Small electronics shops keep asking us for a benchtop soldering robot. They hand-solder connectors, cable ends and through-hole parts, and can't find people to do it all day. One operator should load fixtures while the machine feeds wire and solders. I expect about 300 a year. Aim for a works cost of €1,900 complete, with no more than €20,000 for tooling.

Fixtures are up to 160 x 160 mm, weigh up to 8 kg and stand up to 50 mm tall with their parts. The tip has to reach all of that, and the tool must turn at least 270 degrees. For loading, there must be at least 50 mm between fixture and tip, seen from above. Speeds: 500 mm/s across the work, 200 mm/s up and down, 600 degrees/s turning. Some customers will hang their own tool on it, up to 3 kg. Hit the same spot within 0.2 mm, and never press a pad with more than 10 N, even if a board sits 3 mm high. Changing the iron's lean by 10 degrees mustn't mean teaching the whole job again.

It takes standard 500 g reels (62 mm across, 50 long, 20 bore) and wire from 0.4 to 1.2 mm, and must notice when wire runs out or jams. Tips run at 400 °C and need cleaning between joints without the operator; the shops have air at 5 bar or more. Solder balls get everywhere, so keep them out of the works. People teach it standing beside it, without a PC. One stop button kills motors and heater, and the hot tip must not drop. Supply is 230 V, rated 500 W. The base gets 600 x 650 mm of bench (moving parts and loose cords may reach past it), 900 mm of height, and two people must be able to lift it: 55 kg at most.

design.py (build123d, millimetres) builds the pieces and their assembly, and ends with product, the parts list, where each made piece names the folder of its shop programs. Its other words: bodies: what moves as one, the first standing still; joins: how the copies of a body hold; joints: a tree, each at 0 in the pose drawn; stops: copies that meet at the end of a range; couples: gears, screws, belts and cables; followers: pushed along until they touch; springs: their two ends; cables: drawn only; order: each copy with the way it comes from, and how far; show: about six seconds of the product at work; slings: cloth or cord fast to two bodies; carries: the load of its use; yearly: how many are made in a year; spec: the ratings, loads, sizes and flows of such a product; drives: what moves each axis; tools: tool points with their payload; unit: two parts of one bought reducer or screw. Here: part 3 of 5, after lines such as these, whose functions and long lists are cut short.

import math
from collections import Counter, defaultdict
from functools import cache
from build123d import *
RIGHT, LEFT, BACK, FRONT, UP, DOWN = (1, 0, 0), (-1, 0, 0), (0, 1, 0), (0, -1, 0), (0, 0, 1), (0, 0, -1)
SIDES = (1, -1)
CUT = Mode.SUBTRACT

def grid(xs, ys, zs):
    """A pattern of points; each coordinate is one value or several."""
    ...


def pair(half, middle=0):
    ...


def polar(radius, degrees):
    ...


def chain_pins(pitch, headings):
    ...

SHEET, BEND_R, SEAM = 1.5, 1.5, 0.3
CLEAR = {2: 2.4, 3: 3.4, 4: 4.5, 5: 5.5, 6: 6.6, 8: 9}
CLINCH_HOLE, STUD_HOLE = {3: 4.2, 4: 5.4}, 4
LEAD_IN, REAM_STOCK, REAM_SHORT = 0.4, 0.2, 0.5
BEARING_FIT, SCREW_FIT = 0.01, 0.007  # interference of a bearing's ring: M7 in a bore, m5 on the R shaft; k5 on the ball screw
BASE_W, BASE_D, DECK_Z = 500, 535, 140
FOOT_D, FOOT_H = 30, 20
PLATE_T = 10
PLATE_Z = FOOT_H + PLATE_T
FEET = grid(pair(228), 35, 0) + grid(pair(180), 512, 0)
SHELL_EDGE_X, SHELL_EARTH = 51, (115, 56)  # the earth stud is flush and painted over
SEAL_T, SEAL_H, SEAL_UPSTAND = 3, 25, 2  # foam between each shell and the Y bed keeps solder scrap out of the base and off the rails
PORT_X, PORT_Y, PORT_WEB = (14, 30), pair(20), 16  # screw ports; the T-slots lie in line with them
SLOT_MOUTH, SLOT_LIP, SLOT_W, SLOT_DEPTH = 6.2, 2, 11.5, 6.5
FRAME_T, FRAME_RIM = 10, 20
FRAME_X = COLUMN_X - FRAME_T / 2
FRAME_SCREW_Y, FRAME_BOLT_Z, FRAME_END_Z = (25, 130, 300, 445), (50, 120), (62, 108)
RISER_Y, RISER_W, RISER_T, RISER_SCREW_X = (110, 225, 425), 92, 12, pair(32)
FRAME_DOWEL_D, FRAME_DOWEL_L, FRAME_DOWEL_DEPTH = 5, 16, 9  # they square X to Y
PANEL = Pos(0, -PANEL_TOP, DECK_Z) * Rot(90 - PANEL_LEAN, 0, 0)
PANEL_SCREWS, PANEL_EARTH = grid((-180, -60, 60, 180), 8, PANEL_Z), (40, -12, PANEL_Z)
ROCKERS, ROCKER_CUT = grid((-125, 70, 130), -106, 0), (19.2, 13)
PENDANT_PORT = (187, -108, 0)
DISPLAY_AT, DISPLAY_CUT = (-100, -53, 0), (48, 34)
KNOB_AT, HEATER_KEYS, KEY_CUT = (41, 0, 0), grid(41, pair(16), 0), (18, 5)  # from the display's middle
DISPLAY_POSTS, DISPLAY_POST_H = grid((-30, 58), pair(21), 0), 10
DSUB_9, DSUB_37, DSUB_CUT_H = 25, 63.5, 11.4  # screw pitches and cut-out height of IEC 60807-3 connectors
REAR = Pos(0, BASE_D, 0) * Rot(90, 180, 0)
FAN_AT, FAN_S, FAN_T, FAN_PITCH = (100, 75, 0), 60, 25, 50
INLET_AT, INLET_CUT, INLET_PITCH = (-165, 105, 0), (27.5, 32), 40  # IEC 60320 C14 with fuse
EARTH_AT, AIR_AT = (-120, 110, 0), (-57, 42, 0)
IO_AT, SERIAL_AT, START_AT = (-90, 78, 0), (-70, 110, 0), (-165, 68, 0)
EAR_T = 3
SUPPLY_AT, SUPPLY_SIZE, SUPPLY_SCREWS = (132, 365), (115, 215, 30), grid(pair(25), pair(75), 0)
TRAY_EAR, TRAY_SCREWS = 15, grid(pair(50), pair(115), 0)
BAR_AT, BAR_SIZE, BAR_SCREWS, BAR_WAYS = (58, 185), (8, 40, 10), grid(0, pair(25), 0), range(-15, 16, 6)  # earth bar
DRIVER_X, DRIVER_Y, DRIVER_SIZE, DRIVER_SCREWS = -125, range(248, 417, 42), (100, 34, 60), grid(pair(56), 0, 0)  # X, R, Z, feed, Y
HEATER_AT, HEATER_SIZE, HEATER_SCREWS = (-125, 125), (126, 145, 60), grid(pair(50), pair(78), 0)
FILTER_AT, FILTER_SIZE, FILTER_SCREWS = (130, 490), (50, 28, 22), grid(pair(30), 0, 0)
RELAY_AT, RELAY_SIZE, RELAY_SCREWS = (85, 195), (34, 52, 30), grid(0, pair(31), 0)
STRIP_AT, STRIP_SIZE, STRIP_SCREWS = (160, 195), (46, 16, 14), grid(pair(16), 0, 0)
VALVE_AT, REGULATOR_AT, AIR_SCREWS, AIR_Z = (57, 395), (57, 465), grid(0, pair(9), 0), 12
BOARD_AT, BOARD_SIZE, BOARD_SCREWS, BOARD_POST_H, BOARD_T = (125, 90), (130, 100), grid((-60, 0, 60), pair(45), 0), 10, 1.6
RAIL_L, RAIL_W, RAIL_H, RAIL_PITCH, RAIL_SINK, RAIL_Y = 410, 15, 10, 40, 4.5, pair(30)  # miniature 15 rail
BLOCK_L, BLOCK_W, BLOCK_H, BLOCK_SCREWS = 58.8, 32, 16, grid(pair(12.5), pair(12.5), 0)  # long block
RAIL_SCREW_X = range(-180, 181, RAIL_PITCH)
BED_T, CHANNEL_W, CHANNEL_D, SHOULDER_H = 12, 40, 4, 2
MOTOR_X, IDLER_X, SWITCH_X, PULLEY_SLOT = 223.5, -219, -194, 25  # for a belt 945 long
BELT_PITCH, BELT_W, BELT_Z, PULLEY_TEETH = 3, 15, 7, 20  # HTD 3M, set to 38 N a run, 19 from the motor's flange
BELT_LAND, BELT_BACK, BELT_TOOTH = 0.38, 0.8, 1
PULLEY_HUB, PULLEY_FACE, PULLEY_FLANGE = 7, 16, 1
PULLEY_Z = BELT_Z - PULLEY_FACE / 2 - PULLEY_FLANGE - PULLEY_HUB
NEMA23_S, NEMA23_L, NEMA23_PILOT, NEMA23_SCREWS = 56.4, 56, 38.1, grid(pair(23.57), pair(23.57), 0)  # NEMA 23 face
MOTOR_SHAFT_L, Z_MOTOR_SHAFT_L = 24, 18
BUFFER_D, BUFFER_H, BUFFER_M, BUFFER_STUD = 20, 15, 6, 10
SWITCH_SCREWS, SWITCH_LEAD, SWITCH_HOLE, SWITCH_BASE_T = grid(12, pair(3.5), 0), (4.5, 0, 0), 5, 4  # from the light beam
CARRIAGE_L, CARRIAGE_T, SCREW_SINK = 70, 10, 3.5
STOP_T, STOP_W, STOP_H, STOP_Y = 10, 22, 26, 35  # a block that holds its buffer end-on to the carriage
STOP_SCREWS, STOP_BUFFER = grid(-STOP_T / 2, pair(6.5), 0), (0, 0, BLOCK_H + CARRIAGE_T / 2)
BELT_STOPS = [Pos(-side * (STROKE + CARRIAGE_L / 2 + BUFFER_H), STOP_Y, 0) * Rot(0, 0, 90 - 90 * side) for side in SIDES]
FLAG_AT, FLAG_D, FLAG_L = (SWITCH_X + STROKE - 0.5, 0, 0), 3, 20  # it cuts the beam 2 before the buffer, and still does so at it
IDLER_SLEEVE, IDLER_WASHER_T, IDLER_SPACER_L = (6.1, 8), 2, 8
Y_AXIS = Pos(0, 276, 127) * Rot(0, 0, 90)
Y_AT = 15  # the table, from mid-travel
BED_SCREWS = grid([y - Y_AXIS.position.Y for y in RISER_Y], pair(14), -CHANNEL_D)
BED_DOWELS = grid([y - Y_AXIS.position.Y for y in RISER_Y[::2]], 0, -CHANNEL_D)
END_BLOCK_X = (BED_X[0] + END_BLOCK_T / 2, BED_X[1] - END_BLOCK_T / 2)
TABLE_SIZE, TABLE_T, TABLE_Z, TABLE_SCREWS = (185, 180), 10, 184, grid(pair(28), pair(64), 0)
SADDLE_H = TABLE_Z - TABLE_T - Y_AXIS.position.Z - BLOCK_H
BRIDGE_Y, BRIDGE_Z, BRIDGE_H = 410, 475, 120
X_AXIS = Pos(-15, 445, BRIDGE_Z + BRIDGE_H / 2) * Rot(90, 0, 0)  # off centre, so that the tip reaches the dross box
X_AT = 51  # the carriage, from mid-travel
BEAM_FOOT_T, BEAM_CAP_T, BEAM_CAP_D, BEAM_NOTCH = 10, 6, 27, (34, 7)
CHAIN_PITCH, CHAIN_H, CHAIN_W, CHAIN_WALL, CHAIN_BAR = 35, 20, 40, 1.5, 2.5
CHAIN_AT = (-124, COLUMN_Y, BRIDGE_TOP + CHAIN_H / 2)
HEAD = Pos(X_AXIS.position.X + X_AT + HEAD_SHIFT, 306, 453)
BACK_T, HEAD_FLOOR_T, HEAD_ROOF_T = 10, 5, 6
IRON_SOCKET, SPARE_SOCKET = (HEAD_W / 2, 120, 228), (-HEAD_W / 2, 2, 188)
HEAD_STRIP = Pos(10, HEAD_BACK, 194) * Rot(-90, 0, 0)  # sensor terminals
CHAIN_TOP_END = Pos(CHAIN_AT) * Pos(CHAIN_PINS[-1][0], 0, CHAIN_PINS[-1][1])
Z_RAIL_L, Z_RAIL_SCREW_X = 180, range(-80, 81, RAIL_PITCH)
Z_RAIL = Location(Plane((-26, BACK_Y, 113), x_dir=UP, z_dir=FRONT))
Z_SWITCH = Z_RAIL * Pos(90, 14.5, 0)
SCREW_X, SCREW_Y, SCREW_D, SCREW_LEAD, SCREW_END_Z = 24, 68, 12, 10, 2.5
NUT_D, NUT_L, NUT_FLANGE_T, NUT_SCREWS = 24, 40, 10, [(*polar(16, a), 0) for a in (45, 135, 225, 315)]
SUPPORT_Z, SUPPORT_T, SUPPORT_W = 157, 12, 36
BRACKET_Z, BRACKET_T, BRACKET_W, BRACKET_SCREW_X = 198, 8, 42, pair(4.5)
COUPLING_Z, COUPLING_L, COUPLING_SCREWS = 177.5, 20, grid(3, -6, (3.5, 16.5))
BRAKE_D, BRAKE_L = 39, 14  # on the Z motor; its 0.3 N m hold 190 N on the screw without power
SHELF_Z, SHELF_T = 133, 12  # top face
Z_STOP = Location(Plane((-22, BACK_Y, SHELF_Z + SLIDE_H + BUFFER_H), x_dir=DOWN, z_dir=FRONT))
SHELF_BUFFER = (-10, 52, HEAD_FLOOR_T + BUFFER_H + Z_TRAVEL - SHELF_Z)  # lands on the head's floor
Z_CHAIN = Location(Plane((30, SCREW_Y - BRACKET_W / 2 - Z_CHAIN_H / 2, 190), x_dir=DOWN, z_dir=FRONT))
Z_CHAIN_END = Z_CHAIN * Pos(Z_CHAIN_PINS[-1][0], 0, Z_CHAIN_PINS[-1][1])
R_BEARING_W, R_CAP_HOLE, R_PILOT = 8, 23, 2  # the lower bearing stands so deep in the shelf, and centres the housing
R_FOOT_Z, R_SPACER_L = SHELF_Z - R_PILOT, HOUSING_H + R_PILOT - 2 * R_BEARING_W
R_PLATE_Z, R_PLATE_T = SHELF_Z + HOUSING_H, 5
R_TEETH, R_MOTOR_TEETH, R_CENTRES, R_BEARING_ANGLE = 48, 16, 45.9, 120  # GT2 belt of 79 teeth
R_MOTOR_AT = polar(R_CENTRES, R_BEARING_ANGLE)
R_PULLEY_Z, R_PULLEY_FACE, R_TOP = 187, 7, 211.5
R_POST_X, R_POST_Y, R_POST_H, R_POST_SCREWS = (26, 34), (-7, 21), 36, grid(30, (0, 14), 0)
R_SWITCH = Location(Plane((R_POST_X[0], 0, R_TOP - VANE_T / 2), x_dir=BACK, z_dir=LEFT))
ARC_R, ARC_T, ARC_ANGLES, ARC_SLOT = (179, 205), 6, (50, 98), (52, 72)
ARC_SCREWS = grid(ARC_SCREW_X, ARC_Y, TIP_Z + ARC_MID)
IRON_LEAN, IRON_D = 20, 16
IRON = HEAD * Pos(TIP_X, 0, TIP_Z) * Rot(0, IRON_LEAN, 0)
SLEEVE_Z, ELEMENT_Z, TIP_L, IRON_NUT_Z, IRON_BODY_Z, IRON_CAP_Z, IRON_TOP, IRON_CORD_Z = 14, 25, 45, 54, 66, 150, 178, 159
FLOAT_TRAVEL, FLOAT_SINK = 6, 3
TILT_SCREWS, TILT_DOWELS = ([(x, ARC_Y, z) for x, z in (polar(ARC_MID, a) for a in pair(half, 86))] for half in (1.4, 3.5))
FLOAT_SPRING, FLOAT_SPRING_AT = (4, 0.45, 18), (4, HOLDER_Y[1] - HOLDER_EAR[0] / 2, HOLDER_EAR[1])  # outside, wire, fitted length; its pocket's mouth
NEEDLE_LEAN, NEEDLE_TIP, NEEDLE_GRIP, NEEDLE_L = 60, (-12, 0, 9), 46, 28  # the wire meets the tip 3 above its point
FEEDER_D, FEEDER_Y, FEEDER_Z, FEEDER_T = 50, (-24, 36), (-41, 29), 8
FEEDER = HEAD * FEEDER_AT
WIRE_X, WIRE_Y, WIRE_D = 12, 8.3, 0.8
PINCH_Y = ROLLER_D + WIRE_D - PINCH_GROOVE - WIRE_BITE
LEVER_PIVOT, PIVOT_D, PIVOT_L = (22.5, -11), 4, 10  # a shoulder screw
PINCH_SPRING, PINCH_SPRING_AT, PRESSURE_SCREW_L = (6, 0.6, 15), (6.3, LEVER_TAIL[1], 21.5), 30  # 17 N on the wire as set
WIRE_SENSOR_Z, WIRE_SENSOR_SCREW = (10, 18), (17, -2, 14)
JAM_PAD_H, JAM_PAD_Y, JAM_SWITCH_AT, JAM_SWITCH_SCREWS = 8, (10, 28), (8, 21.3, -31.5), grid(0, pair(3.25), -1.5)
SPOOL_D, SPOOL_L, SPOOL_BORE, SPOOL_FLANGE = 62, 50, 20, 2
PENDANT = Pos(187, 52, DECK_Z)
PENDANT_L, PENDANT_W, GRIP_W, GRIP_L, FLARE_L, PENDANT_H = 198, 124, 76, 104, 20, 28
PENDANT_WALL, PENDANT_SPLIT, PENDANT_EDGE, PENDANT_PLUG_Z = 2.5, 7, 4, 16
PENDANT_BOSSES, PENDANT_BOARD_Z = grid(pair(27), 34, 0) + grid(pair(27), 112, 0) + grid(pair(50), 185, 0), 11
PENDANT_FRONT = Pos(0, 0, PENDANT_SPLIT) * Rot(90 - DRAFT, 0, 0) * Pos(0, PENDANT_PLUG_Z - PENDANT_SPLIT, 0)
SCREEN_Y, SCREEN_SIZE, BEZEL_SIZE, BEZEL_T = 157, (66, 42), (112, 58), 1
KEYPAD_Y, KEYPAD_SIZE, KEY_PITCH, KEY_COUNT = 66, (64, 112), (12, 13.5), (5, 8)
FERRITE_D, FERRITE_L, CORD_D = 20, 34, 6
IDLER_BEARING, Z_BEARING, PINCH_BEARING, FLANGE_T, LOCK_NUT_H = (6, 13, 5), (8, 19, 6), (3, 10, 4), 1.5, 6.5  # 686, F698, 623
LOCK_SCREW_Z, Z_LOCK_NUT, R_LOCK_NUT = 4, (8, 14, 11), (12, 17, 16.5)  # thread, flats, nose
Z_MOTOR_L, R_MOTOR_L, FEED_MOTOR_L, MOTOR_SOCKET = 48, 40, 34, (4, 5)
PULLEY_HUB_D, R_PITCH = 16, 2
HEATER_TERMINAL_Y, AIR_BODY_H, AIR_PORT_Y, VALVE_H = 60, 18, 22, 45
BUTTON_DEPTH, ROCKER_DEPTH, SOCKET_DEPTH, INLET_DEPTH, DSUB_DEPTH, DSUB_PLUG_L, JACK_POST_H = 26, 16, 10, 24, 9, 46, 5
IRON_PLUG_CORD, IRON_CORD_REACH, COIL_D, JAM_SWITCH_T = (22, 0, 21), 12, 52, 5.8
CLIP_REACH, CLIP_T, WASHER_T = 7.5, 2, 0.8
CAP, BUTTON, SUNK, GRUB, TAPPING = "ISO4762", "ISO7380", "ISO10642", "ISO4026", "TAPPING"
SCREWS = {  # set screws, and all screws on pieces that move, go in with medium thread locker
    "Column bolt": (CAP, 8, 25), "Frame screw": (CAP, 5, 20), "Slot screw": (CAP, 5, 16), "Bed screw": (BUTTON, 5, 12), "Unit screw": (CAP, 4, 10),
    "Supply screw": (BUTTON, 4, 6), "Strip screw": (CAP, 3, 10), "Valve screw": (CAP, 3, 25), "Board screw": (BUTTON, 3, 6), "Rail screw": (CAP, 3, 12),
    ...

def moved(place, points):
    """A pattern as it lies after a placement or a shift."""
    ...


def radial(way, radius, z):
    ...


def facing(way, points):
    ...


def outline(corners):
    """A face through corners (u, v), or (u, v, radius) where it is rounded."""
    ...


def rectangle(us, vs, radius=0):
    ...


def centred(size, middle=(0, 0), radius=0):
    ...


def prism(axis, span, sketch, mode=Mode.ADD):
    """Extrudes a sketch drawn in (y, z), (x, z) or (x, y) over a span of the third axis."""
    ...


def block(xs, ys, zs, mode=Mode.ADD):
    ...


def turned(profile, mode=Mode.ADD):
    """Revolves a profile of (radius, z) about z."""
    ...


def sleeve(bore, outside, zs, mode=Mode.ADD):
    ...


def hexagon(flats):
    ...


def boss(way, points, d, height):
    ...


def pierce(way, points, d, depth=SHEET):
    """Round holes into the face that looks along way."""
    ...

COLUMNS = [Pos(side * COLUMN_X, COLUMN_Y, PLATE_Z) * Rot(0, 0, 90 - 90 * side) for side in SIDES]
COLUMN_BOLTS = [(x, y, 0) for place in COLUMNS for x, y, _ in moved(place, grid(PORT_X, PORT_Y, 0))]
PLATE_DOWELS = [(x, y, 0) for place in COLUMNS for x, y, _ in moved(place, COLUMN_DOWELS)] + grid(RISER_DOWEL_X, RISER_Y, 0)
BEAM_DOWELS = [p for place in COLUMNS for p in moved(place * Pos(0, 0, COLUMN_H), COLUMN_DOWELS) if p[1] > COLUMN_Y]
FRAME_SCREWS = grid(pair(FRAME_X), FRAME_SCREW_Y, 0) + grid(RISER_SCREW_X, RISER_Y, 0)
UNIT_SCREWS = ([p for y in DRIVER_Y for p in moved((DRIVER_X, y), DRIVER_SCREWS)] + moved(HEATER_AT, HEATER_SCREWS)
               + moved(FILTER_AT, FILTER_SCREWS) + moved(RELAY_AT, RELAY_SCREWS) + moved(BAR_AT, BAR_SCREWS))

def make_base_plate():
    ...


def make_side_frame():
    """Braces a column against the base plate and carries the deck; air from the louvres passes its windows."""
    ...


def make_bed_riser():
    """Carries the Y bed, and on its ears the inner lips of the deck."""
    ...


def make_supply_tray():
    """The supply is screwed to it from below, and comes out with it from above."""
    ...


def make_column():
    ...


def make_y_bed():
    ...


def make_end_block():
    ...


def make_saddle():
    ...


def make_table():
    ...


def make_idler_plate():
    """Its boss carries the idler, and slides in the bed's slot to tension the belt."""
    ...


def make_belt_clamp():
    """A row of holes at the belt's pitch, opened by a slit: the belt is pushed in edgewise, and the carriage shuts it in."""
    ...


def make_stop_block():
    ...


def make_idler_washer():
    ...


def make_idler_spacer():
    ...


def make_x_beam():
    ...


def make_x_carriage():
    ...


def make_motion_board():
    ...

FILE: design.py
# ---------------------------------------------------------------- standard parts

@cache
def make_screw(standard, m, length):
    key, r, tip = {2: 1.5, 2.5: 2, 2.9: 2, 3: 2.5, 4: 3, 5: 4, 6: 5, 8: 6}[m], m / 2, min(0.12 * m, 0.6)
    shank = [(0, -length), (r - tip, -length), (r, tip - length)]
    if standard == CAP:
        head, top = {2: 3.8, 2.5: 4.5, 3: 5.5, 4: 7, 5: 8.5, 6: 10, 8: 13}[m] / 2, m
        profile, depth = [(r, 0), (head, 0), (head, 0.9 * m), (0.9 * head, top)], 0.55 * m
    elif standard == BUTTON:
        key, top = {3: 2, 4: 2.5, 5: 3}[m], 0.55 * m
        profile, depth = [(r, 0), (0.95 * m, 0), (0.95 * m, 0.08 * m), (0.86 * m, 0.22 * m), (0.42 * m, top)], 0.33 * m
    elif standard == TAPPING:
        shank, top = [(0, -length), (0.3, -length), (r, 0.8 * m - length)], 2.4
        profile, depth = [(r, 0), (2.75, 0), (2.75, 1.4), (1.8, top)], 1.3
    elif standard == SUNK:
        key, top = {4: 2.5, 5: 3}[m], 0
        profile, depth = [(r, -0.62 * m), (1.12 * m, 0)], 0.44 * m
    else:
        key, top, profile, depth = m / 2, 0, [(r, 0)], 0.39 * length
    with BuildPart() as screw:
        turned(shank + profile + [(0, top)])
        prism("z", (top - depth, top), hexagon(key), CUT)
    return screw.part


def make_thumb_screw(m, length):
    """DIN 653."""
    with BuildPart() as screw:
        prism("z", (0, m - 0.5), outline([polar(2 * m - 0.3 * (k % 2), 7.5 * k) for k in range(48)]))
        boss(DOWN, [(0, 0, 0)], m, length)
    return screw.part


def make_shoulder_screw():
    """The shoulder stands on z = 0."""
    r, top = PIVOT_D / 2 - 0.015, PIVOT_L + 3
    with BuildPart() as screw:
        turned([(0, -7), (1.2, -7), (1.5, -6.7), (1.5, -1.5), (1.1, -1.5), (1.1, 0), (r, 0), (r, PIVOT_L), (3.5, PIVOT_L), (3.5, top, 0.3), (0, top)])
        prism("z", (top - 1.5, top), hexagon(2), CUT)
    return screw.part


def make_e_clip(groove, outside, thickness):
    with BuildPart() as clip:
        sleeve(groove, outside, (0, thickness))
        block((0, outside), pair(0.42 * groove), (0, thickness), CUT)
    return clip.part


def make_nut(m, flats, height):
    with BuildPart() as nut:
        prism("z", (0, height), hexagon(flats))
        pierce(DOWN, [(0, 0, 0)], m, height)
    return nut.part


def make_washer():
    with BuildPart() as washer:
        sleeve(4.3, 9, (0, WASHER_T))
    return washer.part


def make_clinch_nut(m):
    with BuildPart() as nut:
        sleeve(m, {3: 6.3, 4: 7.9}[m], (0, m / 2))
        sleeve(m, CLINCH_HOLE[m], (-0.9, 0))
    return nut.part


def make_clinch_standoff():
    """Blind: its head lies flush in the panel's face and is painted over."""
    with BuildPart() as post:
        boss(UP, [(0, 0, 0)], CLINCH_HOLE[3], DISPLAY_POST_H)
        pierce(UP, [(0, 0, DISPLAY_POST_H)], 3, 6)
    return post.part


def make_hex_standoff(height):
    with BuildPart() as post:
        prism("z", (0, height), hexagon(5))
        boss(DOWN, [(0, 0, 0)], 3, 6)
        pierce(UP, [(0, 0, height)], 3, min(height - 1, 7))
    return post.part


def make_slot_nut():
    """Its sprung ball bears on the slot's floor, so that it stays where it is put."""
    with BuildPart() as nut:
        block((SLOT_LIP, SLOT_LIP + 4), pair(5.2), pair(8))
        with Locations((SLOT_DEPTH - 1.5, 0, 5.5)):
            Sphere(1.5, rotation=(0, 90, 0))
        pierce(LEFT, [(SLOT_LIP, 0, 0)], 5, 4)
    return nut.part


def make_dowel(d, length):
    with BuildPart() as pin:
        turned([(0, 0), (0.4 * d, 0), (d / 2, 0.1 * d), (d / 2, length - 0.1 * d), (0.4 * d, length), (0, length)])
    return pin.part


def make_deck_seal():
    """Drawn free; the bed squeezes it by a third. Its sticky face is x = 0."""
    with BuildPart() as seal:
        block((-SEAL_T, 0), pair(BASE_D / 2 - SHEET - SEAM), (SEAL_UPSTAND - SEAL_H, SEAL_UPSTAND))
    return seal.part


def make_inner_ring(bore, outside, width):
    with BuildPart() as ring:
        sleeve(bore, bore + 0.32 * (outside - bore), (0, width))
    return ring.part


def make_outer_ring(bore, outside, width, flange=0):
    with BuildPart() as ring:
        sleeve(bore + 0.32 * (outside - bore) + 0.1, outside, (0, width))
        if flange:
            sleeve(outside - 1, flange, (0, FLANGE_T))
    return ring.part


def make_studded_rubber(d, height, m, stud):  # the stud and its plate are steel
    """A foot or buffer; the stud points to -z."""
    with BuildPart() as rubber:
        turned([(0, -stud), (m / 2, -stud), (m / 2, 0), (d / 2, 0), (d / 2, height, 1), (0, height)])
    return rubber.part


def make_grommet(hole, bore):
    rim = hole / 2 + 2
    with BuildPart() as grommet:
        turned([(bore / 2, 2), (rim, 2, 1), (rim, 0), (hole / 2, 0), (hole / 2, -SHEET), (rim - 1, -SHEET), (hole / 2 - 0.3, -SHEET - 2), (bore / 2, -SHEET - 2)])
    return grommet.part


def make_lead_bush(hole):
    with BuildPart() as bush:
        sleeve(hole - 1.6, hole + 0.08, (-8, 0))
        sleeve(hole - 1.6, hole + 2.4, (0, 1.2))
    return bush.part


# ---------------------------------------------------------------- bought guides and drives

def rail_section(width, height, play=0):
    w, waist = width / 2 + play, 0.42 * width + play
    half = [(w, -play), (w, 0.45 * height), (waist, 0.58 * height), (waist, 0.68 * height), (w, 0.8 * height), (w, height + play)]
    return outline(half + [(-u, v) for u, v in half[::-1]])


def make_rail(length, holes, width=RAIL_W, height=RAIL_H):
    with BuildPart() as rail:
        prism("x", pair(length / 2), rail_section(width, height))
        pierce(UP, grid(holes, 0, height), 3.5, height)
        pierce(UP, grid(holes, 0, height), 6, RAIL_SINK)
    return rail.part


def make_rail_block(length=BLOCK_L, width=BLOCK_W, height=BLOCK_H, gap=4, rail=(RAIL_W, RAIL_H), screws=BLOCK_SCREWS, thread=4):
    with BuildPart() as runner:
        block(pair(0.37 * length), pair(width / 2), (gap, height))
        block(pair(length / 2), pair(width / 2 - 0.5), (gap, height - 0.6))  # end caps with wipers
        prism("x", pair(length / 2), rail_section(*rail, 0.05), CUT)
        pierce(UP, moved((0, 0, height), screws), 3, thread)
    return runner.part


def make_stepper(side, length, pilot, screws, shaft, rear_shaft=False):
    """The flange's face is z = 0, and the keyed socket looks to -y."""
    half = side / 2
    with BuildPart() as motor:
        block(pair(half), pair(half), (-length, 0))
        chamfer(motor.edges().filter_by(Axis.Z), 4)
        for z in (-8, 10 - length):  # seams between the end caps and the stack
            block(pair(half), pair(half), (z - 0.5, z), CUT)
            boss(DOWN, [(0, 0, z)], side - 1, 0.5)
        turned([(0, 0), (pilot / 2, 0), (pilot / 2, 1.6 - LEAD_IN), (pilot / 2 - LEAD_IN, 1.6), (0, 1.6)])
        pierce(UP, [(0, 0, 1.6)], shaft + 0.1, length + (2 if rear_shaft else -2))
        block(pair(8), (-half - MOTOR_SOCKET[0], -half), pair(4, MOTOR_SOCKET[1] - length))
        if side == NEMA23_S:
            pierce(UP, screws, 5.1, 5)
            for x, y, _ in screws:  # room for the screws' heads
                prism("z", (-length, -5), centred((20, 20), (x + math.copysign(5.2, x), y + math.copysign(5.2, y)), 4.8), CUT)
        else:
            pierce(UP, screws, 3, 4.5)
    return motor.part


def make_stepper_shaft(d, length, reach=MOTOR_SHAFT_L):
    with BuildPart() as shaft:
        turned([(0, 4 - length), (d / 2, 4 - length), (d / 2, reach - 0.4), (d / 2 - 0.4, reach), (0, reach)])
        block((d / 2 - 0.5, d), pair(d), (4, reach), CUT)
    return shaft.part


def make_motor_brake():  # springs close it on the motor's rear shaft and its coil opens it
    with BuildPart() as brake:
        turned([(0, -BRAKE_L), (BRAKE_D / 2, -BRAKE_L, 1), (BRAKE_D / 2, 0), (2.55, 0), (2.55, 2 - BRAKE_L), (0, 2 - BRAKE_L)])
    return brake.part


def toothed_rim(teeth, pitch, face, z, phase=0):
    """A flanged pulley's teeth, from z up."""
    radius, groove = teeth * pitch / (2 * math.pi) - BELT_LAND * pitch / BELT_PITCH, 0.38 * pitch
    with BuildSketch(mode=Mode.PRIVATE) as wheel:
        Circle(radius)
        with PolarLocations(radius, teeth, phase):
            Circle(groove, mode=CUT)
    prism("z", (z + PULLEY_FLANGE, z + PULLEY_FLANGE + face), wheel.sketch)
    boss(UP, grid(0, 0, (z, z + PULLEY_FLANGE + face)), round(2 * radius + 4.5), PULLEY_FLANGE)


def make_pulley(teeth, pitch, face, hub, bore, phase, m=3, ways=(RIGHT,)):
    with BuildPart() as pulley:
        boss(UP, [(0, 0, 0)], hub, PULLEY_HUB)
        toothed_rim(teeth, pitch, face, PULLEY_HUB, phase)
        pierce(DOWN, [(0, 0, 0)], bore, PULLEY_HUB + face + 2 * PULLEY_FLANGE)
        for way in ways:
            pierce(way, [radial(way, hub / 2, PULLEY_HUB / 2)], m, hub / 2)
    return pulley.part


def make_idler():
    length = PULLEY_FACE + 2 * PULLEY_FLANGE
    with BuildPart() as idler:
        toothed_rim(PULLEY_TEETH, BELT_PITCH, PULLEY_FACE, 0)
        pierce(DOWN, [(0, 0, 0)], IDLER_BEARING[1] - 2, length)
        pierce(DOWN, grid(0, 0, (0, length - IDLER_BEARING[2])), IDLER_BEARING[1] - BEARING_FIT, IDLER_BEARING[2])
    return idler.part


def belt_run(teeth, pitch, centres):
    """Pitch radii, the angle at which the upper run leaves the wheels, and its length."""
    r1, r2 = (n * pitch / (2 * math.pi) for n in teeth)
    return r1, r2, math.degrees(math.acos((r1 - r2) / centres)), math.sqrt(centres ** 2 - (r1 - r2) ** 2)


def make_belt(teeth, pitch, centres, width):
    """Round a wheel at the origin and one on +x."""
    r1, r2, leave, run = belt_run(teeth, pitch, centres)
    land, back, tooth = (size * pitch / BELT_PITCH for size in (BELT_LAND, BELT_BACK, BELT_TOOTH))
    wrap = 2 * math.radians(leave) * r2
    length = 2 * run + wrap + 2 * math.radians(180 - leave) * r1

    def at(s, out):
        if run < s <= run + wrap:
            return Vector(centres, 0) + Vector(polar(r2 + out, leave - math.degrees((s - run) / r2)))
        if s > 2 * run + wrap:
            return Vector(polar(r1 + out, -leave - math.degrees((s - 2 * run - wrap) / r1)))
        side, along = (1, s) if s <= run else (-1, 2 * run + wrap - s)
        return Vector(polar(r1 + out, side * leave)) + Vector(polar(along, side * (leave - 90)))

    count = round(length / pitch)
    flanks = ((-1, 0), (-0.6, 0.8), (0.6, 0.8), (1, 0))
    inside = [at((k * length / count + u * tooth) % length, -land - v * tooth) for k in range(count) for u, v in flanks]
    marks = [at(s, back) for s in (0, run, run + wrap / 2, run + wrap, 2 * run + wrap, (2 * run + wrap + length) / 2)]
    with BuildPart() as belt:
        with BuildLine() as outside:
            Line(marks[0], marks[1])
            ThreePointArc(*marks[1:4])
            Line(marks[3], marks[4])
            ThreePointArc(marks[4], marks[5], marks[0])
        add(Solid.extrude(Face(outside.wire(), [Wire.make_polygon(inside)]), (0, 0, width)), clean=False)
    return belt.part


def make_ball_screw():
    r, seat, shoulder, neck = SCREW_D / 2, (Z_BEARING[0] + SCREW_FIT) / 2, SUPPORT_Z - FLANGE_T, SUPPORT_Z + SUPPORT_T + FLANGE_T - 1
    with BuildPart() as screw:
        turned([(0, SCREW_END_Z), (r - 1, SCREW_END_Z), (r, SCREW_END_Z + 1), (r, shoulder - 1), (5.4, shoulder), (seat, shoulder), (seat, neck), (4, neck),
                (4, COUPLING_Z - 0.5), (3, COUPLING_Z - 0.5), (3, COUPLING_Z + COUPLING_L / 2 - 1), (0, COUPLING_Z + COUPLING_L / 2 - 1)])
    return screw.part


def make_ball_nut():
    with BuildPart() as nut:
        sleeve(SCREW_D + 0.1, 40, (-NUT_FLANGE_T, 0))
        block(pair(20), pair(15), (-NUT_FLANGE_T, 0), Mode.INTERSECT)
        turned([(SCREW_D / 2 + 0.05, 0), (NUT_D / 2, 0), (NUT_D / 2, NUT_L - NUT_FLANGE_T, 0.8), (SCREW_D / 2 + 0.05, NUT_L - NUT_FLANGE_T)])
        pierce(UP, NUT_SCREWS, CLEAR[4], NUT_FLANGE_T)
    return nut.part


def make_lock_nut(m, flats, nose):
    """Its nose bears on the inner ring alone."""
    with BuildPart() as nut:
        prism("z", (1.5, LOCK_NUT_H), hexagon(flats))
        boss(UP, [(0, 0, 0)], nose, 1.5)
        pierce(DOWN, [(0, 0, 0)], m, LOCK_NUT_H)
        pierce(RIGHT, [(flats, 0, LOCK_SCREW_Z)], 3, flats)
    return nut.part


def make_coupling():
    middle = COUPLING_L / 2
    with BuildPart() as coupling:
        turned([(3, 0), (9.5, 0), (9.5, COUPLING_L), (2.5, COUPLING_L), (2.5, middle), (3, middle)])
        for k in range(3):  # flexure slits
            block(sorted((-5 * (-1) ** k, 10 * (-1) ** k)), pair(10), pair(0.25, middle - 2 + 2 * k), CUT)
        for zs in ((0, 7), (COUPLING_L - 7, COUPLING_L)):  # clamping hubs
            block(pair(0.5), (-10, 0), zs, CUT)
        for d, depth in ((5, 7), (2.9, 10), (2.5, 20)):
            pierce(RIGHT, moved((7, 0, 0), COUPLING_SCREWS), d, depth)
    return coupling.part


def make_home_switch():
    """Slotted optical switch; the flag passes along x through the beam at the origin."""
    with BuildPart() as switch:
        block((-3, 17), pair(6.5), (0, SWITCH_BASE_T))
        for side in SIDES:
            block(pair(3), (2.5 * side, 6.5 * side), (0, 14))
        pierce(DOWN, SWITCH_SCREWS, 3.3, SWITCH_BASE_T)
    return switch.part


def make_cable_chain(pitch, height, width, headings):
    """Each link's outer cheeks lap the inner cheeks of the next, with a bar above and below."""
    half, middle = width / 2, pitch / 2
    r, lap = height / 2, half - CHAIN_WALL - 0.2
    with BuildPart() as link:
        for side in SIDES:
            for ys, pin, joint in (((lap - CHAIN_WALL, lap), 0, middle + 1), ((half - CHAIN_WALL, half), pitch, middle - 1)):
                block((pin, joint), [side * y for y in ys], pair(r))
                boss((0, side, 0), [(pin, side * ys[0], 0)], height, CHAIN_WALL)
            block(pair(1, middle), (side * lap, side * half), pair(r))
            pierce((0, side, 0), [(pitch, side * half, 0)], 0.6 * r, CHAIN_WALL)
            boss((0, side, 0), [(0, side * lap, 0)], 0.8 * r, 0.4)
            block(pair(r, middle), pair(lap - CHAIN_WALL), (side * (r - CHAIN_WALL), side * r))
    with BuildPart() as chain:
        with Locations(*[Pos(x, 0, z) * Rot(0, -heading, 0) for (x, z), heading in zip(chain_pins(pitch, headings), headings)]):
            add(link.part)
        pierce(BACK, [(0, half, 0)], 0.6 * r, width)
    return chain.part


def make_chain_end(length, height, width, bar, screws, m):
    """Its cheeks' pins snap into the last link."""
    half, floor, pin = width / 2, -height / 2, 0.3 * height
    with BuildPart() as end:
        for side in SIDES:
            prism("y", sorted((side * half, side * (half + 2))), outline([(-length, floor), (pin, floor), (pin, -floor, pin), (-length, -floor, pin)]))
            boss((0, -side, 0), [(0, side * half, 0)], pin - 0.04, 2.5)
        block((-length, floor - 2), pair(half), (floor, floor + bar))
        pierce(UP, screws, CLEAR[m], bar)
    return end.part


# ---------------------------------------------------------------- bought electrics

def cased_unit(size, screws, foot):
    """A case on a foot plate with ears."""
    prism("z", (0, EAR_T), centred(foot))
    prism("z", (EAR_T, size[2]), centred(size, radius=1))
    pierce(DOWN, screws, CLEAR[4], EAR_T)


def terminals(xs, y, z, height=10):
    """A row of screw terminals that stands on z."""
    block((xs[0] - 3, xs[-1] + 3), pair(5, y), (z, z + height))
    pierce(FRONT, grid(xs, y - 5, z + height / 2), 3, 2)


def make_power_supply():
    width, length, height = SUPPLY_SIZE
    with BuildPart() as supply:
        prism("z", (0, height), centred(SUPPLY_SIZE))
        block(pair(width / 2 - 2), (-length / 2, 17 - length / 2), (8, height), CUT)
        terminals(range(-40, 41, 10), 9 - length / 2, 8)
        pierce(UP, [(10, 50, height)], 56, 2)  # its own fan
        pierce(DOWN, SUPPLY_SCREWS, 4, 5)
    return supply.part


def make_stepper_driver():
    length, width, height = DRIVER_SIZE
    with BuildPart() as driver:
        cased_unit(DRIVER_SIZE, DRIVER_SCREWS, (length + 20, width))
        with Locations((0, width / 2, EAR_T)):
            with GridLocations(10, 1, 9, 1):  # fins
                Box(6, 14, height, align=(Align.CENTER, Align.CENTER, Align.MIN), mode=CUT)
        terminals(range(-42, -16, 5), 0, height)
        terminals(range(15, 41, 5), 0, height)
    return driver.part


def make_heater_controller():
    with BuildPart() as unit:
        cased_unit(HEATER_SIZE, HEATER_SCREWS, (HEATER_SIZE[0], HEATER_SIZE[1] + 20))
        for side in SIDES:
            terminals(range(-50, 51, 10), side * HEATER_TERMINAL_Y, HEATER_SIZE[2])
    return unit.part


def make_mains_filter():
    with BuildPart() as unit:
        cased_unit(FILTER_SIZE, FILTER_SCREWS, (FILTER_SIZE[0] + 20, 16))
        for x in pair(18):
            block(pair(3, x), pair(6), (FILTER_SIZE[2], FILTER_SIZE[2] + 6))
    return unit.part


def make_stop_relay():
    with BuildPart() as unit:
        cased_unit(RELAY_SIZE, RELAY_SCREWS, (16, RELAY_SIZE[1] + 20))
        for y in (-18, 0, 18):
            terminals(pair(9), y, RELAY_SIZE[2], 6)
    return unit.part


def make_terminal_strip(poles, pitch):
    length, width, height = STRIP_SIZE
    with BuildPart() as strip:
        prism("z", (0, SWITCH_BASE_T), centred(STRIP_SIZE))
        block(pair(poles * pitch / 2), pair(width / 2), (0, height))
        pierce(FRONT, grid([pitch * (k - poles // 2) for k in range(poles)], -width / 2, height / 2), pitch / 2, 2)
        pierce(DOWN, STRIP_SCREWS, CLEAR[3], SWITCH_BASE_T)
    return strip.part


def make_earth_bar():
    with BuildPart() as bar:
        cased_unit(BAR_SIZE, BAR_SCREWS, (BAR_SIZE[0], BAR_SIZE[1] + 20))
        pierce(RIGHT, grid(BAR_SIZE[0] / 2, BAR_WAYS, 6), 3, 2)
    return bar.part


def air_body():
    """A valve block with a push-in port at each end."""
    block(pair(8), pair(14), (0, AIR_BODY_H))
    boss(BACK, [(0, -AIR_PORT_Y, AIR_Z)], 10, 2 * AIR_PORT_Y)
    pierce(DOWN, AIR_SCREWS, CLEAR[3], AIR_BODY_H)


def make_air_valve():
    with BuildPart() as valve:
        air_body()
        block(pair(10), pair(5.5), (AIR_BODY_H, VALVE_H))
    return valve.part


def make_air_regulator():
    with BuildPart() as regulator:
        air_body()
        boss(UP, [(0, 0, AIR_BODY_H)], 11.5, 26)
    return regulator.part


def make_air_fitting():
    with BuildPart() as fitting:
        turned([(1, -4), (2.5, -4), (2.5, 0), (5, 0), (5, 12), (4, 12), (4, 15), (2.05, 15), (2.05, 4), (1, 4)])
    return fitting.part


def make_air_bulkhead():
    with BuildPart() as union:
        turned([(2.05, -18), (6, -18), (6, 0), (8, 0), (8, 4), (4.5, 4), (4.5, 8), (2.05, 8)])
    return union.part


def make_fan():
    with BuildPart() as fan:
        prism("z", (-FAN_T, 0), centred((FAN_S, FAN_S), radius=4))
        pierce(UP, [(0, 0, 0)], FAN_S - 3, FAN_T)
        pierce(UP, grid(pair(FAN_PITCH / 2), pair(FAN_PITCH / 2), 0), CLEAR[4], FAN_T)
        boss(DOWN, [(0, 0, 0)], 31, 3)
        block(pair(FAN_S / 2), pair(1.5), (-3, 0))
    return fan.part


def make_fan_rotor():
    with BuildPart() as rotor:
        boss(DOWN, [(0, 0, -3)], 31, FAN_T - 5)
        with Locations((0, 0, -FAN_T / 2)):
            with PolarLocations(20, 7):
                Box(13, 1, 18, rotation=(40, 0, 0))
    return rotor.part


def make_mains_inlet():
    with BuildPart() as inlet:
        prism("z", (0, 3), outline([(25, -5), (25, 5), (15.5, 18), (-15.5, 18), (-25, 5), (-25, -5), (-15.5, -18), (15.5, -18)]))
        prism("z", (-INLET_DEPTH, 0), centred([s - 0.4 for s in INLET_CUT], radius=1.5))
        prism("z", (-14, 3), outline([(12, -3), (12, 8), (7, 13), (-7, 13), (-12, 8), (-12, -3)]), CUT)
        for x, y in ((-7, 3), (0, 7), (7, 3)):
            block(pair(1, x), pair(2, y), (-14, 0))
        prism("z", (2, 3), centred((22, 8), (0, -10.2)), CUT)  # fuse drawer
        pierce(DOWN, grid(pair(INLET_PITCH / 2), 0, 0), CLEAR[3], 3)
    return inlet.part


def make_earth_stud():  # its head is pressed flush into the sheet
    with BuildPart() as stud:
        turned([(0, 0), (2, 0), (2, 11.5), (1.55, 12), (0, 12)])
    return stud.part

def make_toothed_washer():
    with BuildPart() as washer:
        prism("z", (0, 0.5), outline([polar(4 - 0.8 * (k % 3 == 0), 15 * k) for k in range(24)]))
        pierce(DOWN, [(0, 0, 0)], 4.3, 0.5)
    return washer.part


def make_earth_tag():
    with BuildPart() as tag:
        sleeve(4.3, 9, (0, 0.8))
        block((3, 9), pair(2), (0, 0.8))
        block((9, 16), pair(2), (0, 4))
    return tag.part


def make_push_button():
    with BuildPart() as body:
        turned([(0, -BUTTON_DEPTH), (6, -BUTTON_DEPTH), (6, -15), (8, -15), (8, 0), (9, 0), (9, 0.8), (7.5, 2), (6.1, 2), (6.1, -3), (7.1, -3), (7.1, -4), (0, -4)])
    return body.part


def make_button_cap():
    with BuildPart() as cap:
        turned([(0, -4), (7, -4), (7, -3), (6, -3), (6, 3, 1.5), (0, 3)])
    return cap.part


def make_stop_cap():
    """A mushroom head, 40 across."""
    with BuildPart() as cap:
        turned([(0, -4), (7, -4), (7, -3), (6, -3), (6, 10), (20, 10), (20, 16, 4), (0, 20)])
    return cap.part


def make_rocker_switch():
    with BuildPart() as body:
        prism("z", (0, 2), centred((21, 15), radius=1))
        prism("z", (-ROCKER_DEPTH, 0), centred([s - 0.2 for s in ROCKER_CUT]))
        prism("y", pair(3), outline([(-10, -SHEET), (10, -SHEET), (9.4, -7), (-9.4, -7)]))  # snap arms
        prism("z", (0, 2), centred((16, 10.4)), CUT)
    return body.part


def make_rocker():
    with BuildPart() as rocker:
        prism("y", pair(5), outline([(-7.8, 0), (7.8, 0), (7.8, 2.3), (0, 2.6), (-7.3, 5)]))
    return rocker.part


def make_round_socket():
    """GX16 panel socket, fitted from behind."""
    with BuildPart() as socket:
        turned([(0, -SOCKET_DEPTH), (6, -SOCKET_DEPTH), (6, -4), (9.5, -4), (9.5, -SHEET), (8, -SHEET), (8, 9), (6.2, 9), (6.2, 0), (0, 0)])
    return socket.part


def make_iron_plug():
    """GX16, five pins, with its cord leaving at a right angle."""
    with BuildPart() as plug:
        turned([(0, 0), (6.1, 0), (6.1, 9), (8, 9), (8, 4), (9.3, 4), (9.3, 12), (7.5, 12), (7.5, 29, 5), (0, 29)])
        boss(RIGHT, [(0, 0, IRON_PLUG_CORD[2])], 10, IRON_PLUG_CORD[0])
    return plug.part


def dsub_shell(pitch, less=0):
    half = pitch / 2 - 4 - less
    return outline([(half, 4.1 - less, 2), (-half, 4.1 - less, 2), (1.4 - half, less - 4.1, 2), (half - 1.4, less - 4.1, 2)])


def make_dsub_socket(pitch):
    """Fitted from behind: its flange's front is z = 0."""
    with BuildPart() as socket:
        prism("z", (-5, 0), centred((pitch + 6, 12.5), radius=1))
        prism("z", (-DSUB_DEPTH, 7.5), dsub_shell(pitch))
        pierce(UP, grid(pair(pitch / 2), 0, 0), 3, 5)
    return socket.part


def make_dsub_plug():
    """Moulded hood with two thumb screws; it seats on the jack posts at z = 0."""
    with BuildPart() as plug:
        prism("y", pair(7.5), outline([(-17, 0, 1), (17, 0, 1), (17, 17, 2), (9, 21, 2), (7, 34, 2), (-7, 34, 2), (-9, 21, 2), (-17, 17, 2)]))
        turned([(0, 34), (5.5, 34), (4, DSUB_PLUG_L), (0, DSUB_PLUG_L)])
        prism("z", (-4, 0), dsub_shell(DSUB_9, -0.5))
        prism("z", (-4, 1.5), dsub_shell(DSUB_9), CUT)
        boss(UP, grid(pair(DSUB_9 / 2), 0, 17), 5.5, 20)
        boss(DOWN, grid(pair(DSUB_9 / 2), 0, 0), 3, 3)
    return plug.part


def make_ferrite():
    with BuildPart() as ferrite:
        turned([(CORD_D / 2, 0), (FERRITE_D / 2, 0, 3), (FERRITE_D / 2, FERRITE_L, 3), (CORD_D / 2, FERRITE_L)])
    return ferrite.part


def make_heater_panel():
    """The heater controller's own panel board, with its encoder; the front panel's face is z = 0."""
    with BuildPart() as board:
        prism("z", (-DISPLAY_POST_H - BOARD_T, -DISPLAY_POST_H), rectangle((-35, 63), pair(26)))
        pierce(UP, moved((0, 0, -DISPLAY_POST_H), DISPLAY_POSTS), 3.2, BOARD_T)
        prism("z", (-DISPLAY_POST_H, -3), centred((12, 12), KNOB_AT))
        boss(UP, moved((0, 0, -3), [KNOB_AT]), 6, 11)
    return board.part


def make_heater_display():
    with BuildPart() as glass:
        prism("z", (-DISPLAY_POST_H, -0.3), centred([s - 0.6 for s in DISPLAY_CUT]))
    return glass.part


def make_heater_key():
    with BuildPart() as key:
        prism("z", (-DISPLAY_POST_H, 2), centred([s - 0.6 for s in KEY_CUT], radius=1))
    return key.part


def make_knob():
    with BuildPart() as knob:
        turned([(2.98, 1), (8, 1), (7.5, 12, 1.5), (0, 12), (0, 8), (2.98, 8)])
    return knob.part


def make_pendant_screen():
    with BuildPart() as screen:
        prism("z", (0, PENDANT_H - PENDANT_BOARD_Z - BOARD_T - 0.2), centred(SCREEN_SIZE))
    return screen.part


def make_keypad():
    with BuildPart() as pad:
        prism("z", (0, BEZEL_T - 0.2), centred(KEYPAD_SIZE, radius=6))
        with BuildSketch():
            with GridLocations(*KEY_PITCH, *KEY_COUNT):
                RectangleRounded(KEY_PITCH[0] - 2.5, KEY_PITCH[1] - 4, 1.5)
        extrude(amount=BEZEL_T + 0.5)
    return pad.part


# ---------------------------------------------------------------- bought soldering parts

def make_iron():
    r = IRON_D / 2
    with BuildPart() as iron:
        turned([(0, IRON_NUT_Z + 2), (6, IRON_NUT_Z + 2), (6, IRON_BODY_Z + 6), (r, IRON_BODY_Z + 8), (r, IRON_CAP_Z), (r + 1, IRON_CAP_Z), (r + 1, IRON_TOP, 2), (0, IRON_TOP)])
        boss(UP, [(0, 0, ELEMENT_Z)], 4, IRON_NUT_Z + 2 - ELEMENT_Z)  # heater and sensor, inside the tip
        boss(FRONT, [(0, 0, IRON_CORD_Z)], 7, IRON_CORD_REACH)
    return iron.part


def make_iron_tip():
    with BuildPart() as tip:
        turned([(0, 0), (0.6, 0), (2.8, SLEEVE_Z - 2), (2.8, SLEEVE_Z + 1), (3.5, SLEEVE_Z + 1), (3.5, TIP_L), (2, TIP_L), (2, ELEMENT_Z), (0, ELEMENT_Z)])
    return tip.part


def make_iron_sleeve():
    with BuildPart() as tube:
        turned([(2.8, SLEEVE_Z), (3.8, SLEEVE_Z), (4.5, SLEEVE_Z + 1), (4.5, IRON_NUT_Z + 1), (5.8, IRON_NUT_Z + 1), (5.8, IRON_NUT_Z + 2), (3.5, IRON_NUT_Z + 2), (3.5, SLEEVE_Z + 1), (2.8, SLEEVE_Z + 1)])
    return tube.part


def make_iron_nut():
    with BuildPart() as nut:
        turned([(4.6, IRON_NUT_Z), (8.5, IRON_NUT_Z, 1.5), (8.5, IRON_BODY_Z, 1), (6, IRON_BODY_Z), (6, IRON_NUT_Z + 1), (4.6, IRON_NUT_Z + 1)])
    return nut.part


def make_needle():
    with BuildPart() as needle:
        turned([(0.6, 0), (1.01, 0), (1.01, NEEDLE_L), (0.95, NEEDLE_L), (0.6, NEEDLE_L - 1.5)])
    return needle.part


def make_spool():
    bore, rim, core = SPOOL_BORE / 2, SPOOL_D / 2, SPOOL_BORE / 2 + SPOOL_FLANGE
    with BuildPart() as spool:
        turned([(bore, 0), (rim, 0), (rim, SPOOL_FLANGE), (core, SPOOL_FLANGE), (core, SPOOL_L - SPOOL_FLANGE), (rim, SPOOL_L - SPOOL_FLANGE), (rim, SPOOL_L), (bore, SPOOL_L)])
    return spool.part


def make_solder_coil():
    with BuildPart() as coil:
        sleeve(SPOOL_BORE + 2 * SPOOL_FLANGE, COIL_D, (SPOOL_FLANGE, SPOOL_L - SPOOL_FLANGE))
    return coil.part


def make_wire_sensor():
    """An inductive ring that the wire runs through."""
    with BuildPart() as sensor:
        block((0, WIRE_SENSOR_SCREW[0]), (WIRE_SENSOR_SCREW[1] - 4, WIRE_Y + 3.7), WIRE_SENSOR_Z)
        pierce(UP, [(WIRE_X, WIRE_Y, WIRE_SENSOR_Z[1])], 3, WIRE_SENSOR_Z[1] - WIRE_SENSOR_Z[0])
        pierce(RIGHT, [WIRE_SENSOR_SCREW], CLEAR[3], WIRE_SENSOR_SCREW[0])
    return sensor.part


def make_jam_switch():
    with BuildPart() as switch:
        block((0, JAM_SWITCH_T), pair(6.4), pair(3.25))
        pierce(LEFT, JAM_SWITCH_SCREWS, 2.1, JAM_SWITCH_T)
    return switch.part


def make_jam_lever():
    with BuildPart() as lever:
        prism("x", (1, JAM_SWITCH_T - 1), outline([(5.5, 3.25), (5.5, 4.3), (-8.5, 7.5), (-8.5, 7.2), (5.2, 4.05), (5.2, 3.25)]))
    return lever.part


def make_cord_clip(d):
    """A P-clip, from its screw; the cord runs along y."""
    with BuildPart() as clip:
        block((-4, CLIP_REACH), pair(4), (0, CLIP_T))
        boss(BACK, [(CLIP_REACH, -4, (d + CLIP_T) / 2)], d + CLIP_T - 0.1, 8)
        pierce(BACK, [(CLIP_REACH, 4, (d + CLIP_T) / 2)], d, 8)
        pierce(DOWN, [(0, 0, 0)], CLEAR[3], CLIP_T)
    return clip.part


# ---------------------------------------------------------------- assembly

ORIGIN, FLIP = Location(), Rot(180, 0, 0)
ON_PLATE = Pos(0, 0, PLATE_Z)
AXES = (Y_AXIS, X_AXIS)
CARRIAGES = (Y_AXIS * Pos(Y_AT, 0, BLOCK_H), X_AXIS * Pos(X_AT, 0, BLOCK_H))
MOTORS = [axis * Pos(MOTOR_X, 0, -BED_T) for axis in AXES]
IDLER_PLATES = [axis * Pos(IDLER_X, 0, -BED_T) for axis in AXES]
PULLEYS = [axis * Pos(MOTOR_X, 0, PULLEY_Z) for axis in AXES]
IDLERS = [axis * Pos(IDLER_X, 0, PULLEY_Z + PULLEY_HUB) for axis in AXES]
IDLER_RINGS = [idler * Pos(0, 0, z) for idler in IDLERS for z in (0, IDLER_BEARING[2] + IDLER_SPACER_L)]
IDLER_TOP = 2 * IDLER_BEARING[2] + IDLER_SPACER_L
TABLE = CARRIAGES[0] * Pos(0, 0, SADDLE_H + TABLE_T)
Z_SCREW = HEAD * Pos(SCREW_X, SCREW_Y, 0)
Z_RINGS = [Z_SCREW * Pos(0, 0, SUPPORT_Z - FLANGE_T), Z_SCREW * Pos(0, 0, SUPPORT_Z + SUPPORT_T + FLANGE_T) * FLIP]
Z_MOTOR = Z_SCREW * Pos(0, 0, BRACKET_Z + BRACKET_T) * Rot(0, 0, 90) * FLIP
SHELF = HEAD * Pos(0, 0, SHELF_Z)
R_RINGS = [HEAD * Pos(0, 0, z) for z in (R_FOOT_Z, R_PLATE_Z - R_BEARING_W)]
LOCK_NUTS = [Z_RINGS[1] * FLIP, HEAD * Pos(0, 0, R_PLATE_Z)]
R_PLATE_TOP = HEAD * Pos(0, 0, R_PLATE_Z + R_PLATE_T)
R_MOTOR = HEAD * Pos(*R_MOTOR_AT, R_PLATE_Z)
R_PULLEYS = [HEAD * Pos(0, 0, R_PULLEY_Z), HEAD * Pos(*R_MOTOR_AT, R_PULLEY_Z)]
FLOAT_FOOT = IRON * Pos(FLOAT_SPRING_AT) * Pos(0, 0, FLOAT_TRAVEL - FLOAT_SPRING[2])
ARC_SEATS = [place * Pos(0, ARC_T, 0) * seat for place, points in ((HEAD, ARC_SCREWS), (IRON, TILT_SCREWS)) for seat in facing(BACK, points)]
FEED_AXIS = FEEDER * Location(Plane((0, 0, 0), x_dir=FRONT, z_dir=RIGHT))
FEED_MOTOR = FEED_AXIS * Pos(0, 0, -FEEDER_T)
PINCH_AXIS = FEED_AXIS * Pos(-PINCH_Y, 0, WIRE_X)
LEVER_AXIS = FEEDER * facing(RIGHT, [(0, *LEVER_PIVOT)])[0]
PINCH_FOOT = FEEDER * facing(BACK, [PINCH_SPRING_AT])[0]
WIRE = FEEDER * Pos(WIRE_X, WIRE_Y, 0)
DISPLAY = PANEL * Pos(DISPLAY_AT)
PORTS = [(PANEL * Pos(PENDANT_PORT), SHEET, DSUB_9), (REAR * Pos(SERIAL_AT), SHEET, DSUB_9), (REAR * Pos(IO_AT), SHEET, DSUB_37), (PENDANT * PENDANT_FRONT, PENDANT_WALL, DSUB_9)]
PLUGS = [PORTS[k][0] * Pos(0, 0, JACK_POST_H) for k in (0, 3)]
SOCKETS = [REAR * Pos(START_AT), HEAD * facing(LEFT, [SPARE_SOCKET])[0], HEAD * Location(Plane(IRON_SOCKET, x_dir=DOWN, z_dir=RIGHT))]
BEHIND = Pos(0, 0, -SHEET) * FLIP
CHAIN_ENDS = [Pos(CHAIN_AT), CHAIN_TOP_END]
Z_CHAIN_ENDS = [HEAD * Z_CHAIN, HEAD * Z_CHAIN_END]
STOP_BLOCKS = [axis * stop for axis in AXES for stop in BELT_STOPS] + [HEAD * Z_STOP]
HOME_SWITCHES = [axis * Pos(SWITCH_X, 0, -CHANNEL_D) for axis in AXES] + [HEAD * Z_SWITCH, HEAD * R_SWITCH]
SWITCH_WALLS = (BED_T - CHANNEL_D, BED_T - CHANNEL_D, BACK_T, R_POST_X[1] - R_POST_X[0])
SUPPLY = ON_PLATE * Pos(SUPPLY_AT)
EARTH_STUDS = [*[Location(Plane((side * BASE_W / 2, *SHELL_EARTH), x_dir=BACK, z_dir=(side, 0, 0))) for side in SIDES],
               Location(Plane(PANEL_EARTH, x_dir=RIGHT, z_dir=DOWN)), REAR * Pos(EARTH_AT) * Rot(0, 0, -90)]


def screws(name, *patterns):
    """Copies of a screw; each pattern is a placement, the way that the heads look, and the points that they bear on."""
    return [place * seat * make_screw(*SCREWS[name]) for place, way, points in patterns for seat in facing(way, points)]


def copies(piece, places):
    return [place * piece for place in places]


def spots(place, points, then=ORIGIN):
    return [place * Pos(p) * then for p in points]


if __name__ == "__main__":
    _, small_r, r_leave, r_run = belt_run((R_TEETH, R_MOTOR_TEETH), R_PITCH, R_CENTRES)
    r_phase = R_BEARING_ANGLE + r_leave
    assembly = Compound(children=[
        ON_PLATE * make_base_plate(),  # Base plate-1
        *copies(make_studded_rubber(FOOT_D, FOOT_H, 8, PLATE_T), spots(Pos(0, 0, FOOT_H), FEET, FLIP)),  # Foot
        *copies(make_column(), COLUMNS),  # Column
        *copies(make_dowel(FRAME_DOWEL_D, FRAME_DOWEL_L), spots(Pos(0, 0, -FRAME_DOWEL_L / 2), moved(ON_PLATE, PLATE_DOWELS) + moved(Y_AXIS * Pos(0, 0, CHANNEL_D - BED_T), BED_DOWELS) + BEAM_DOWELS)),  # Frame dowel
        *copies(make_slot_nut(), [p for column in COLUMNS for p in spots(column, grid(0, PORT_Y, [z - PLATE_Z for z in FRAME_BOLT_Z]))]),  # Slot nut
        *copies(make_side_frame(), [ON_PLATE * Pos(side * FRAME_X, 0, 0) for side in SIDES]),  # Side frame
        *copies(make_bed_riser(), spots(ON_PLATE, grid(0, RISER_Y, 0))),  # Bed riser
        *screws("Column bolt", (Pos(0, 0, FOOT_H), DOWN, COLUMN_BOLTS), (Pos(0, 0, BRIDGE_Z + SHEET + BEAM_FOOT_T), UP, COLUMN_BOLTS)),  # Column bolt
        *screws("Frame screw", (Pos(0, 0, FOOT_H), DOWN, FRAME_SCREWS)),  # Frame screw
        *screws("Slot screw", *[(column, LEFT, grid(-FRAME_T, PORT_Y, [z - PLATE_Z for z in FRAME_BOLT_Z])) for column in COLUMNS]),  # Slot screw

        SUPPLY * make_supply_tray(),  # Supply tray-1
        SUPPLY * Pos(0, 0, SHEET) * make_power_supply(),  # Power supply-1
        ON_PLATE * Pos(BAR_AT) * make_earth_bar(),  # Earth bar-1
        *copies(make_stepper_driver(), spots(ON_PLATE, grid(DRIVER_X, DRIVER_Y, 0))),  # Stepper driver
        ON_PLATE * Pos(HEATER_AT) * make_heater_controller(),  # Heater controller-1
        ON_PLATE * Pos(FILTER_AT) * make_mains_filter(),  # Mains filter-1
        ON_PLATE * Pos(RELAY_AT) * make_stop_relay(),  # Stop relay-1
        ON_PLATE * Pos(STRIP_AT) * make_terminal_strip(3, 8),  # Terminal strip-1
        HEAD * HEAD_STRIP * make_terminal_strip(7, 3.5),  # Sensor strip-1
        ON_PLATE * Pos(VALVE_AT) * make_air_valve(),  # Air valve-1
        ON_PLATE * Pos(REGULATOR_AT) * make_air_regulator(),  # Air regulator-1
        *copies(make_hex_standoff(BOARD_POST_H), spots(ON_PLATE * Pos(BOARD_AT), BOARD_SCREWS)),  # Board standoff
        ON_PLATE * Pos(*BOARD_AT, BOARD_POST_H) * make_motion_board(),  # Motion board-1
        *screws("Supply screw", (SUPPLY, DOWN, SUPPLY_SCREWS)),  # Supply screw
        *screws("Unit screw", (ON_PLATE * Pos(0, 0, EAR_T), UP, UNIT_SCREWS), (SUPPLY * Pos(0, 0, SHEET), UP, TRAY_SCREWS)),  # Unit screw
        *screws("Strip screw", *[(place * Pos(0, 0, SWITCH_BASE_T), UP, STRIP_SCREWS) for place in (ON_PLATE * Pos(STRIP_AT), HEAD * HEAD_STRIP)]),  # Strip screw
        *screws("Valve screw", *[(ON_PLATE * Pos(*at, AIR_BODY_H), UP, AIR_SCREWS) for at in (VALVE_AT, REGULATOR_AT)]),  # Valve screw
        *screws("Board screw", (ON_PLATE * Pos(*BOARD_AT, BOARD_POST_H + BOARD_T), UP, BOARD_SCREWS), (DISPLAY * Pos(0, 0, -DISPLAY_POST_H - BOARD_T), DOWN, DISPLAY_POSTS)),  # Board screw

        Y_AXIS * make_y_bed(),  # Y bed-1
        X_AXIS * make_x_beam(),  # X beam-1
        *copies(make_rail(RAIL_L, RAIL_SCREW_X), [axis * Pos(0, y, 0) for axis in AXES for y in RAIL_Y]),  # Rail
        *copies(make_rail_block(), [carriage * Pos(0, y, -BLOCK_H) for carriage in CARRIAGES for y in RAIL_Y]),  # Rail block
        *copies(make_stop_block(), STOP_BLOCKS),  # Stop block
        *copies(make_studded_rubber(BUFFER_D, BUFFER_H, BUFFER_M, BUFFER_STUD), [stop * facing(RIGHT, [STOP_BUFFER])[0] for stop in STOP_BLOCKS] + [SHELF * Pos(SHELF_BUFFER) * FLIP]),  # Buffer
        *screws("Stop screw", *[(stop * Pos(0, 0, STOP_H), UP, STOP_SCREWS) for stop in STOP_BLOCKS]),  # Stop screw
        *copies(make_idler_plate(), IDLER_PLATES),  # Idler plate
        *copies(make_stepper(NEMA23_S, NEMA23_L, NEMA23_PILOT, NEMA23_SCREWS, 8), [motor * Rot(0, 0, -90) for motor in MOTORS]),  # Belt motor
        *copies(make_stepper_shaft(8, NEMA23_L), MOTORS),  # Belt motor shaft
        *copies(make_pulley(PULLEY_TEETH, BELT_PITCH, PULLEY_FACE, PULLEY_HUB_D, 8, 180 / PULLEY_TEETH, 4, (RIGHT, BACK)), PULLEYS),  # Drive pulley
        *screws("Pulley screw", *[(pulley, way, [radial(way, seat + 4, PULLEY_HUB / 2)]) for pulley in PULLEYS for way, seat in ((RIGHT, 3.5), (BACK, 3.98))]),  # Pulley screw
        *copies(make_idler(), IDLERS),  # Idler
        *copies(make_inner_ring(*IDLER_BEARING), IDLER_RINGS),  # Idler inner ring
        *copies(make_outer_ring(*IDLER_BEARING), IDLER_RINGS),  # Idler outer ring
        *copies(make_idler_spacer(), [idler * Pos(0, 0, IDLER_BEARING[2]) for idler in IDLERS]),  # Idler spacer
        *copies(make_idler_washer(), [idler * Pos(0, 0, z) for idler in IDLERS for z in (-IDLER_WASHER_T, IDLER_TOP)]),  # Idler washer
        *copies(make_belt((PULLEY_TEETH, PULLEY_TEETH), BELT_PITCH, MOTOR_X - IDLER_X, BELT_W), [axis * Pos(IDLER_X, 0, BELT_Z - BELT_W / 2) for axis in AXES]),  # Belt
        *copies(make_belt_clamp(), CARRIAGES),  # Belt clamp
        *copies(make_home_switch(), HOME_SWITCHES),  # Home switch
        *copies(make_lead_bush(SWITCH_HOLE), [switch * Pos(SWITCH_LEAD) * Pos(0, 0, -wall) * FLIP for switch, wall in zip(HOME_SWITCHES, SWITCH_WALLS)]),  # Lead bush
        *copies(make_dowel(FLAG_D, FLAG_L), [carriage * Pos(FLAG_AT) * Pos(0, 0, -CARRIAGE_T) for carriage in CARRIAGES] + [HEAD * Z_SWITCH * Pos(0, 0, BLOCK_H - CARRIAGE_T)]),  # Home flag
        CARRIAGES[0] * make_saddle(),  # Saddle-1
        TABLE * make_table(),  # Table-1
        CARRIAGES[1] * make_x_carriage(),  # X carriage-1
        *copies(make_end_block(), spots(Y_AXIS, grid(END_BLOCK_X, 0, 0))),  # End block
        *screws("Bed screw", (Y_AXIS * Pos(0, 0, -4), UP, BED_SCREWS)),  # Bed screw
        *screws("Rail screw", *[(axis, UP, grid(RAIL_SCREW_X, RAIL_Y, RAIL_H - RAIL_SINK)) for axis in AXES], (HEAD * Z_RAIL, UP, grid(Z_RAIL_SCREW_X, 0, RAIL_H - RAIL_SINK))),  # Rail screw
        *screws("Motor screw", *[(motor * Pos(0, 0, -5), DOWN, NEMA23_SCREWS) for motor in MOTORS]),  # Motor screw
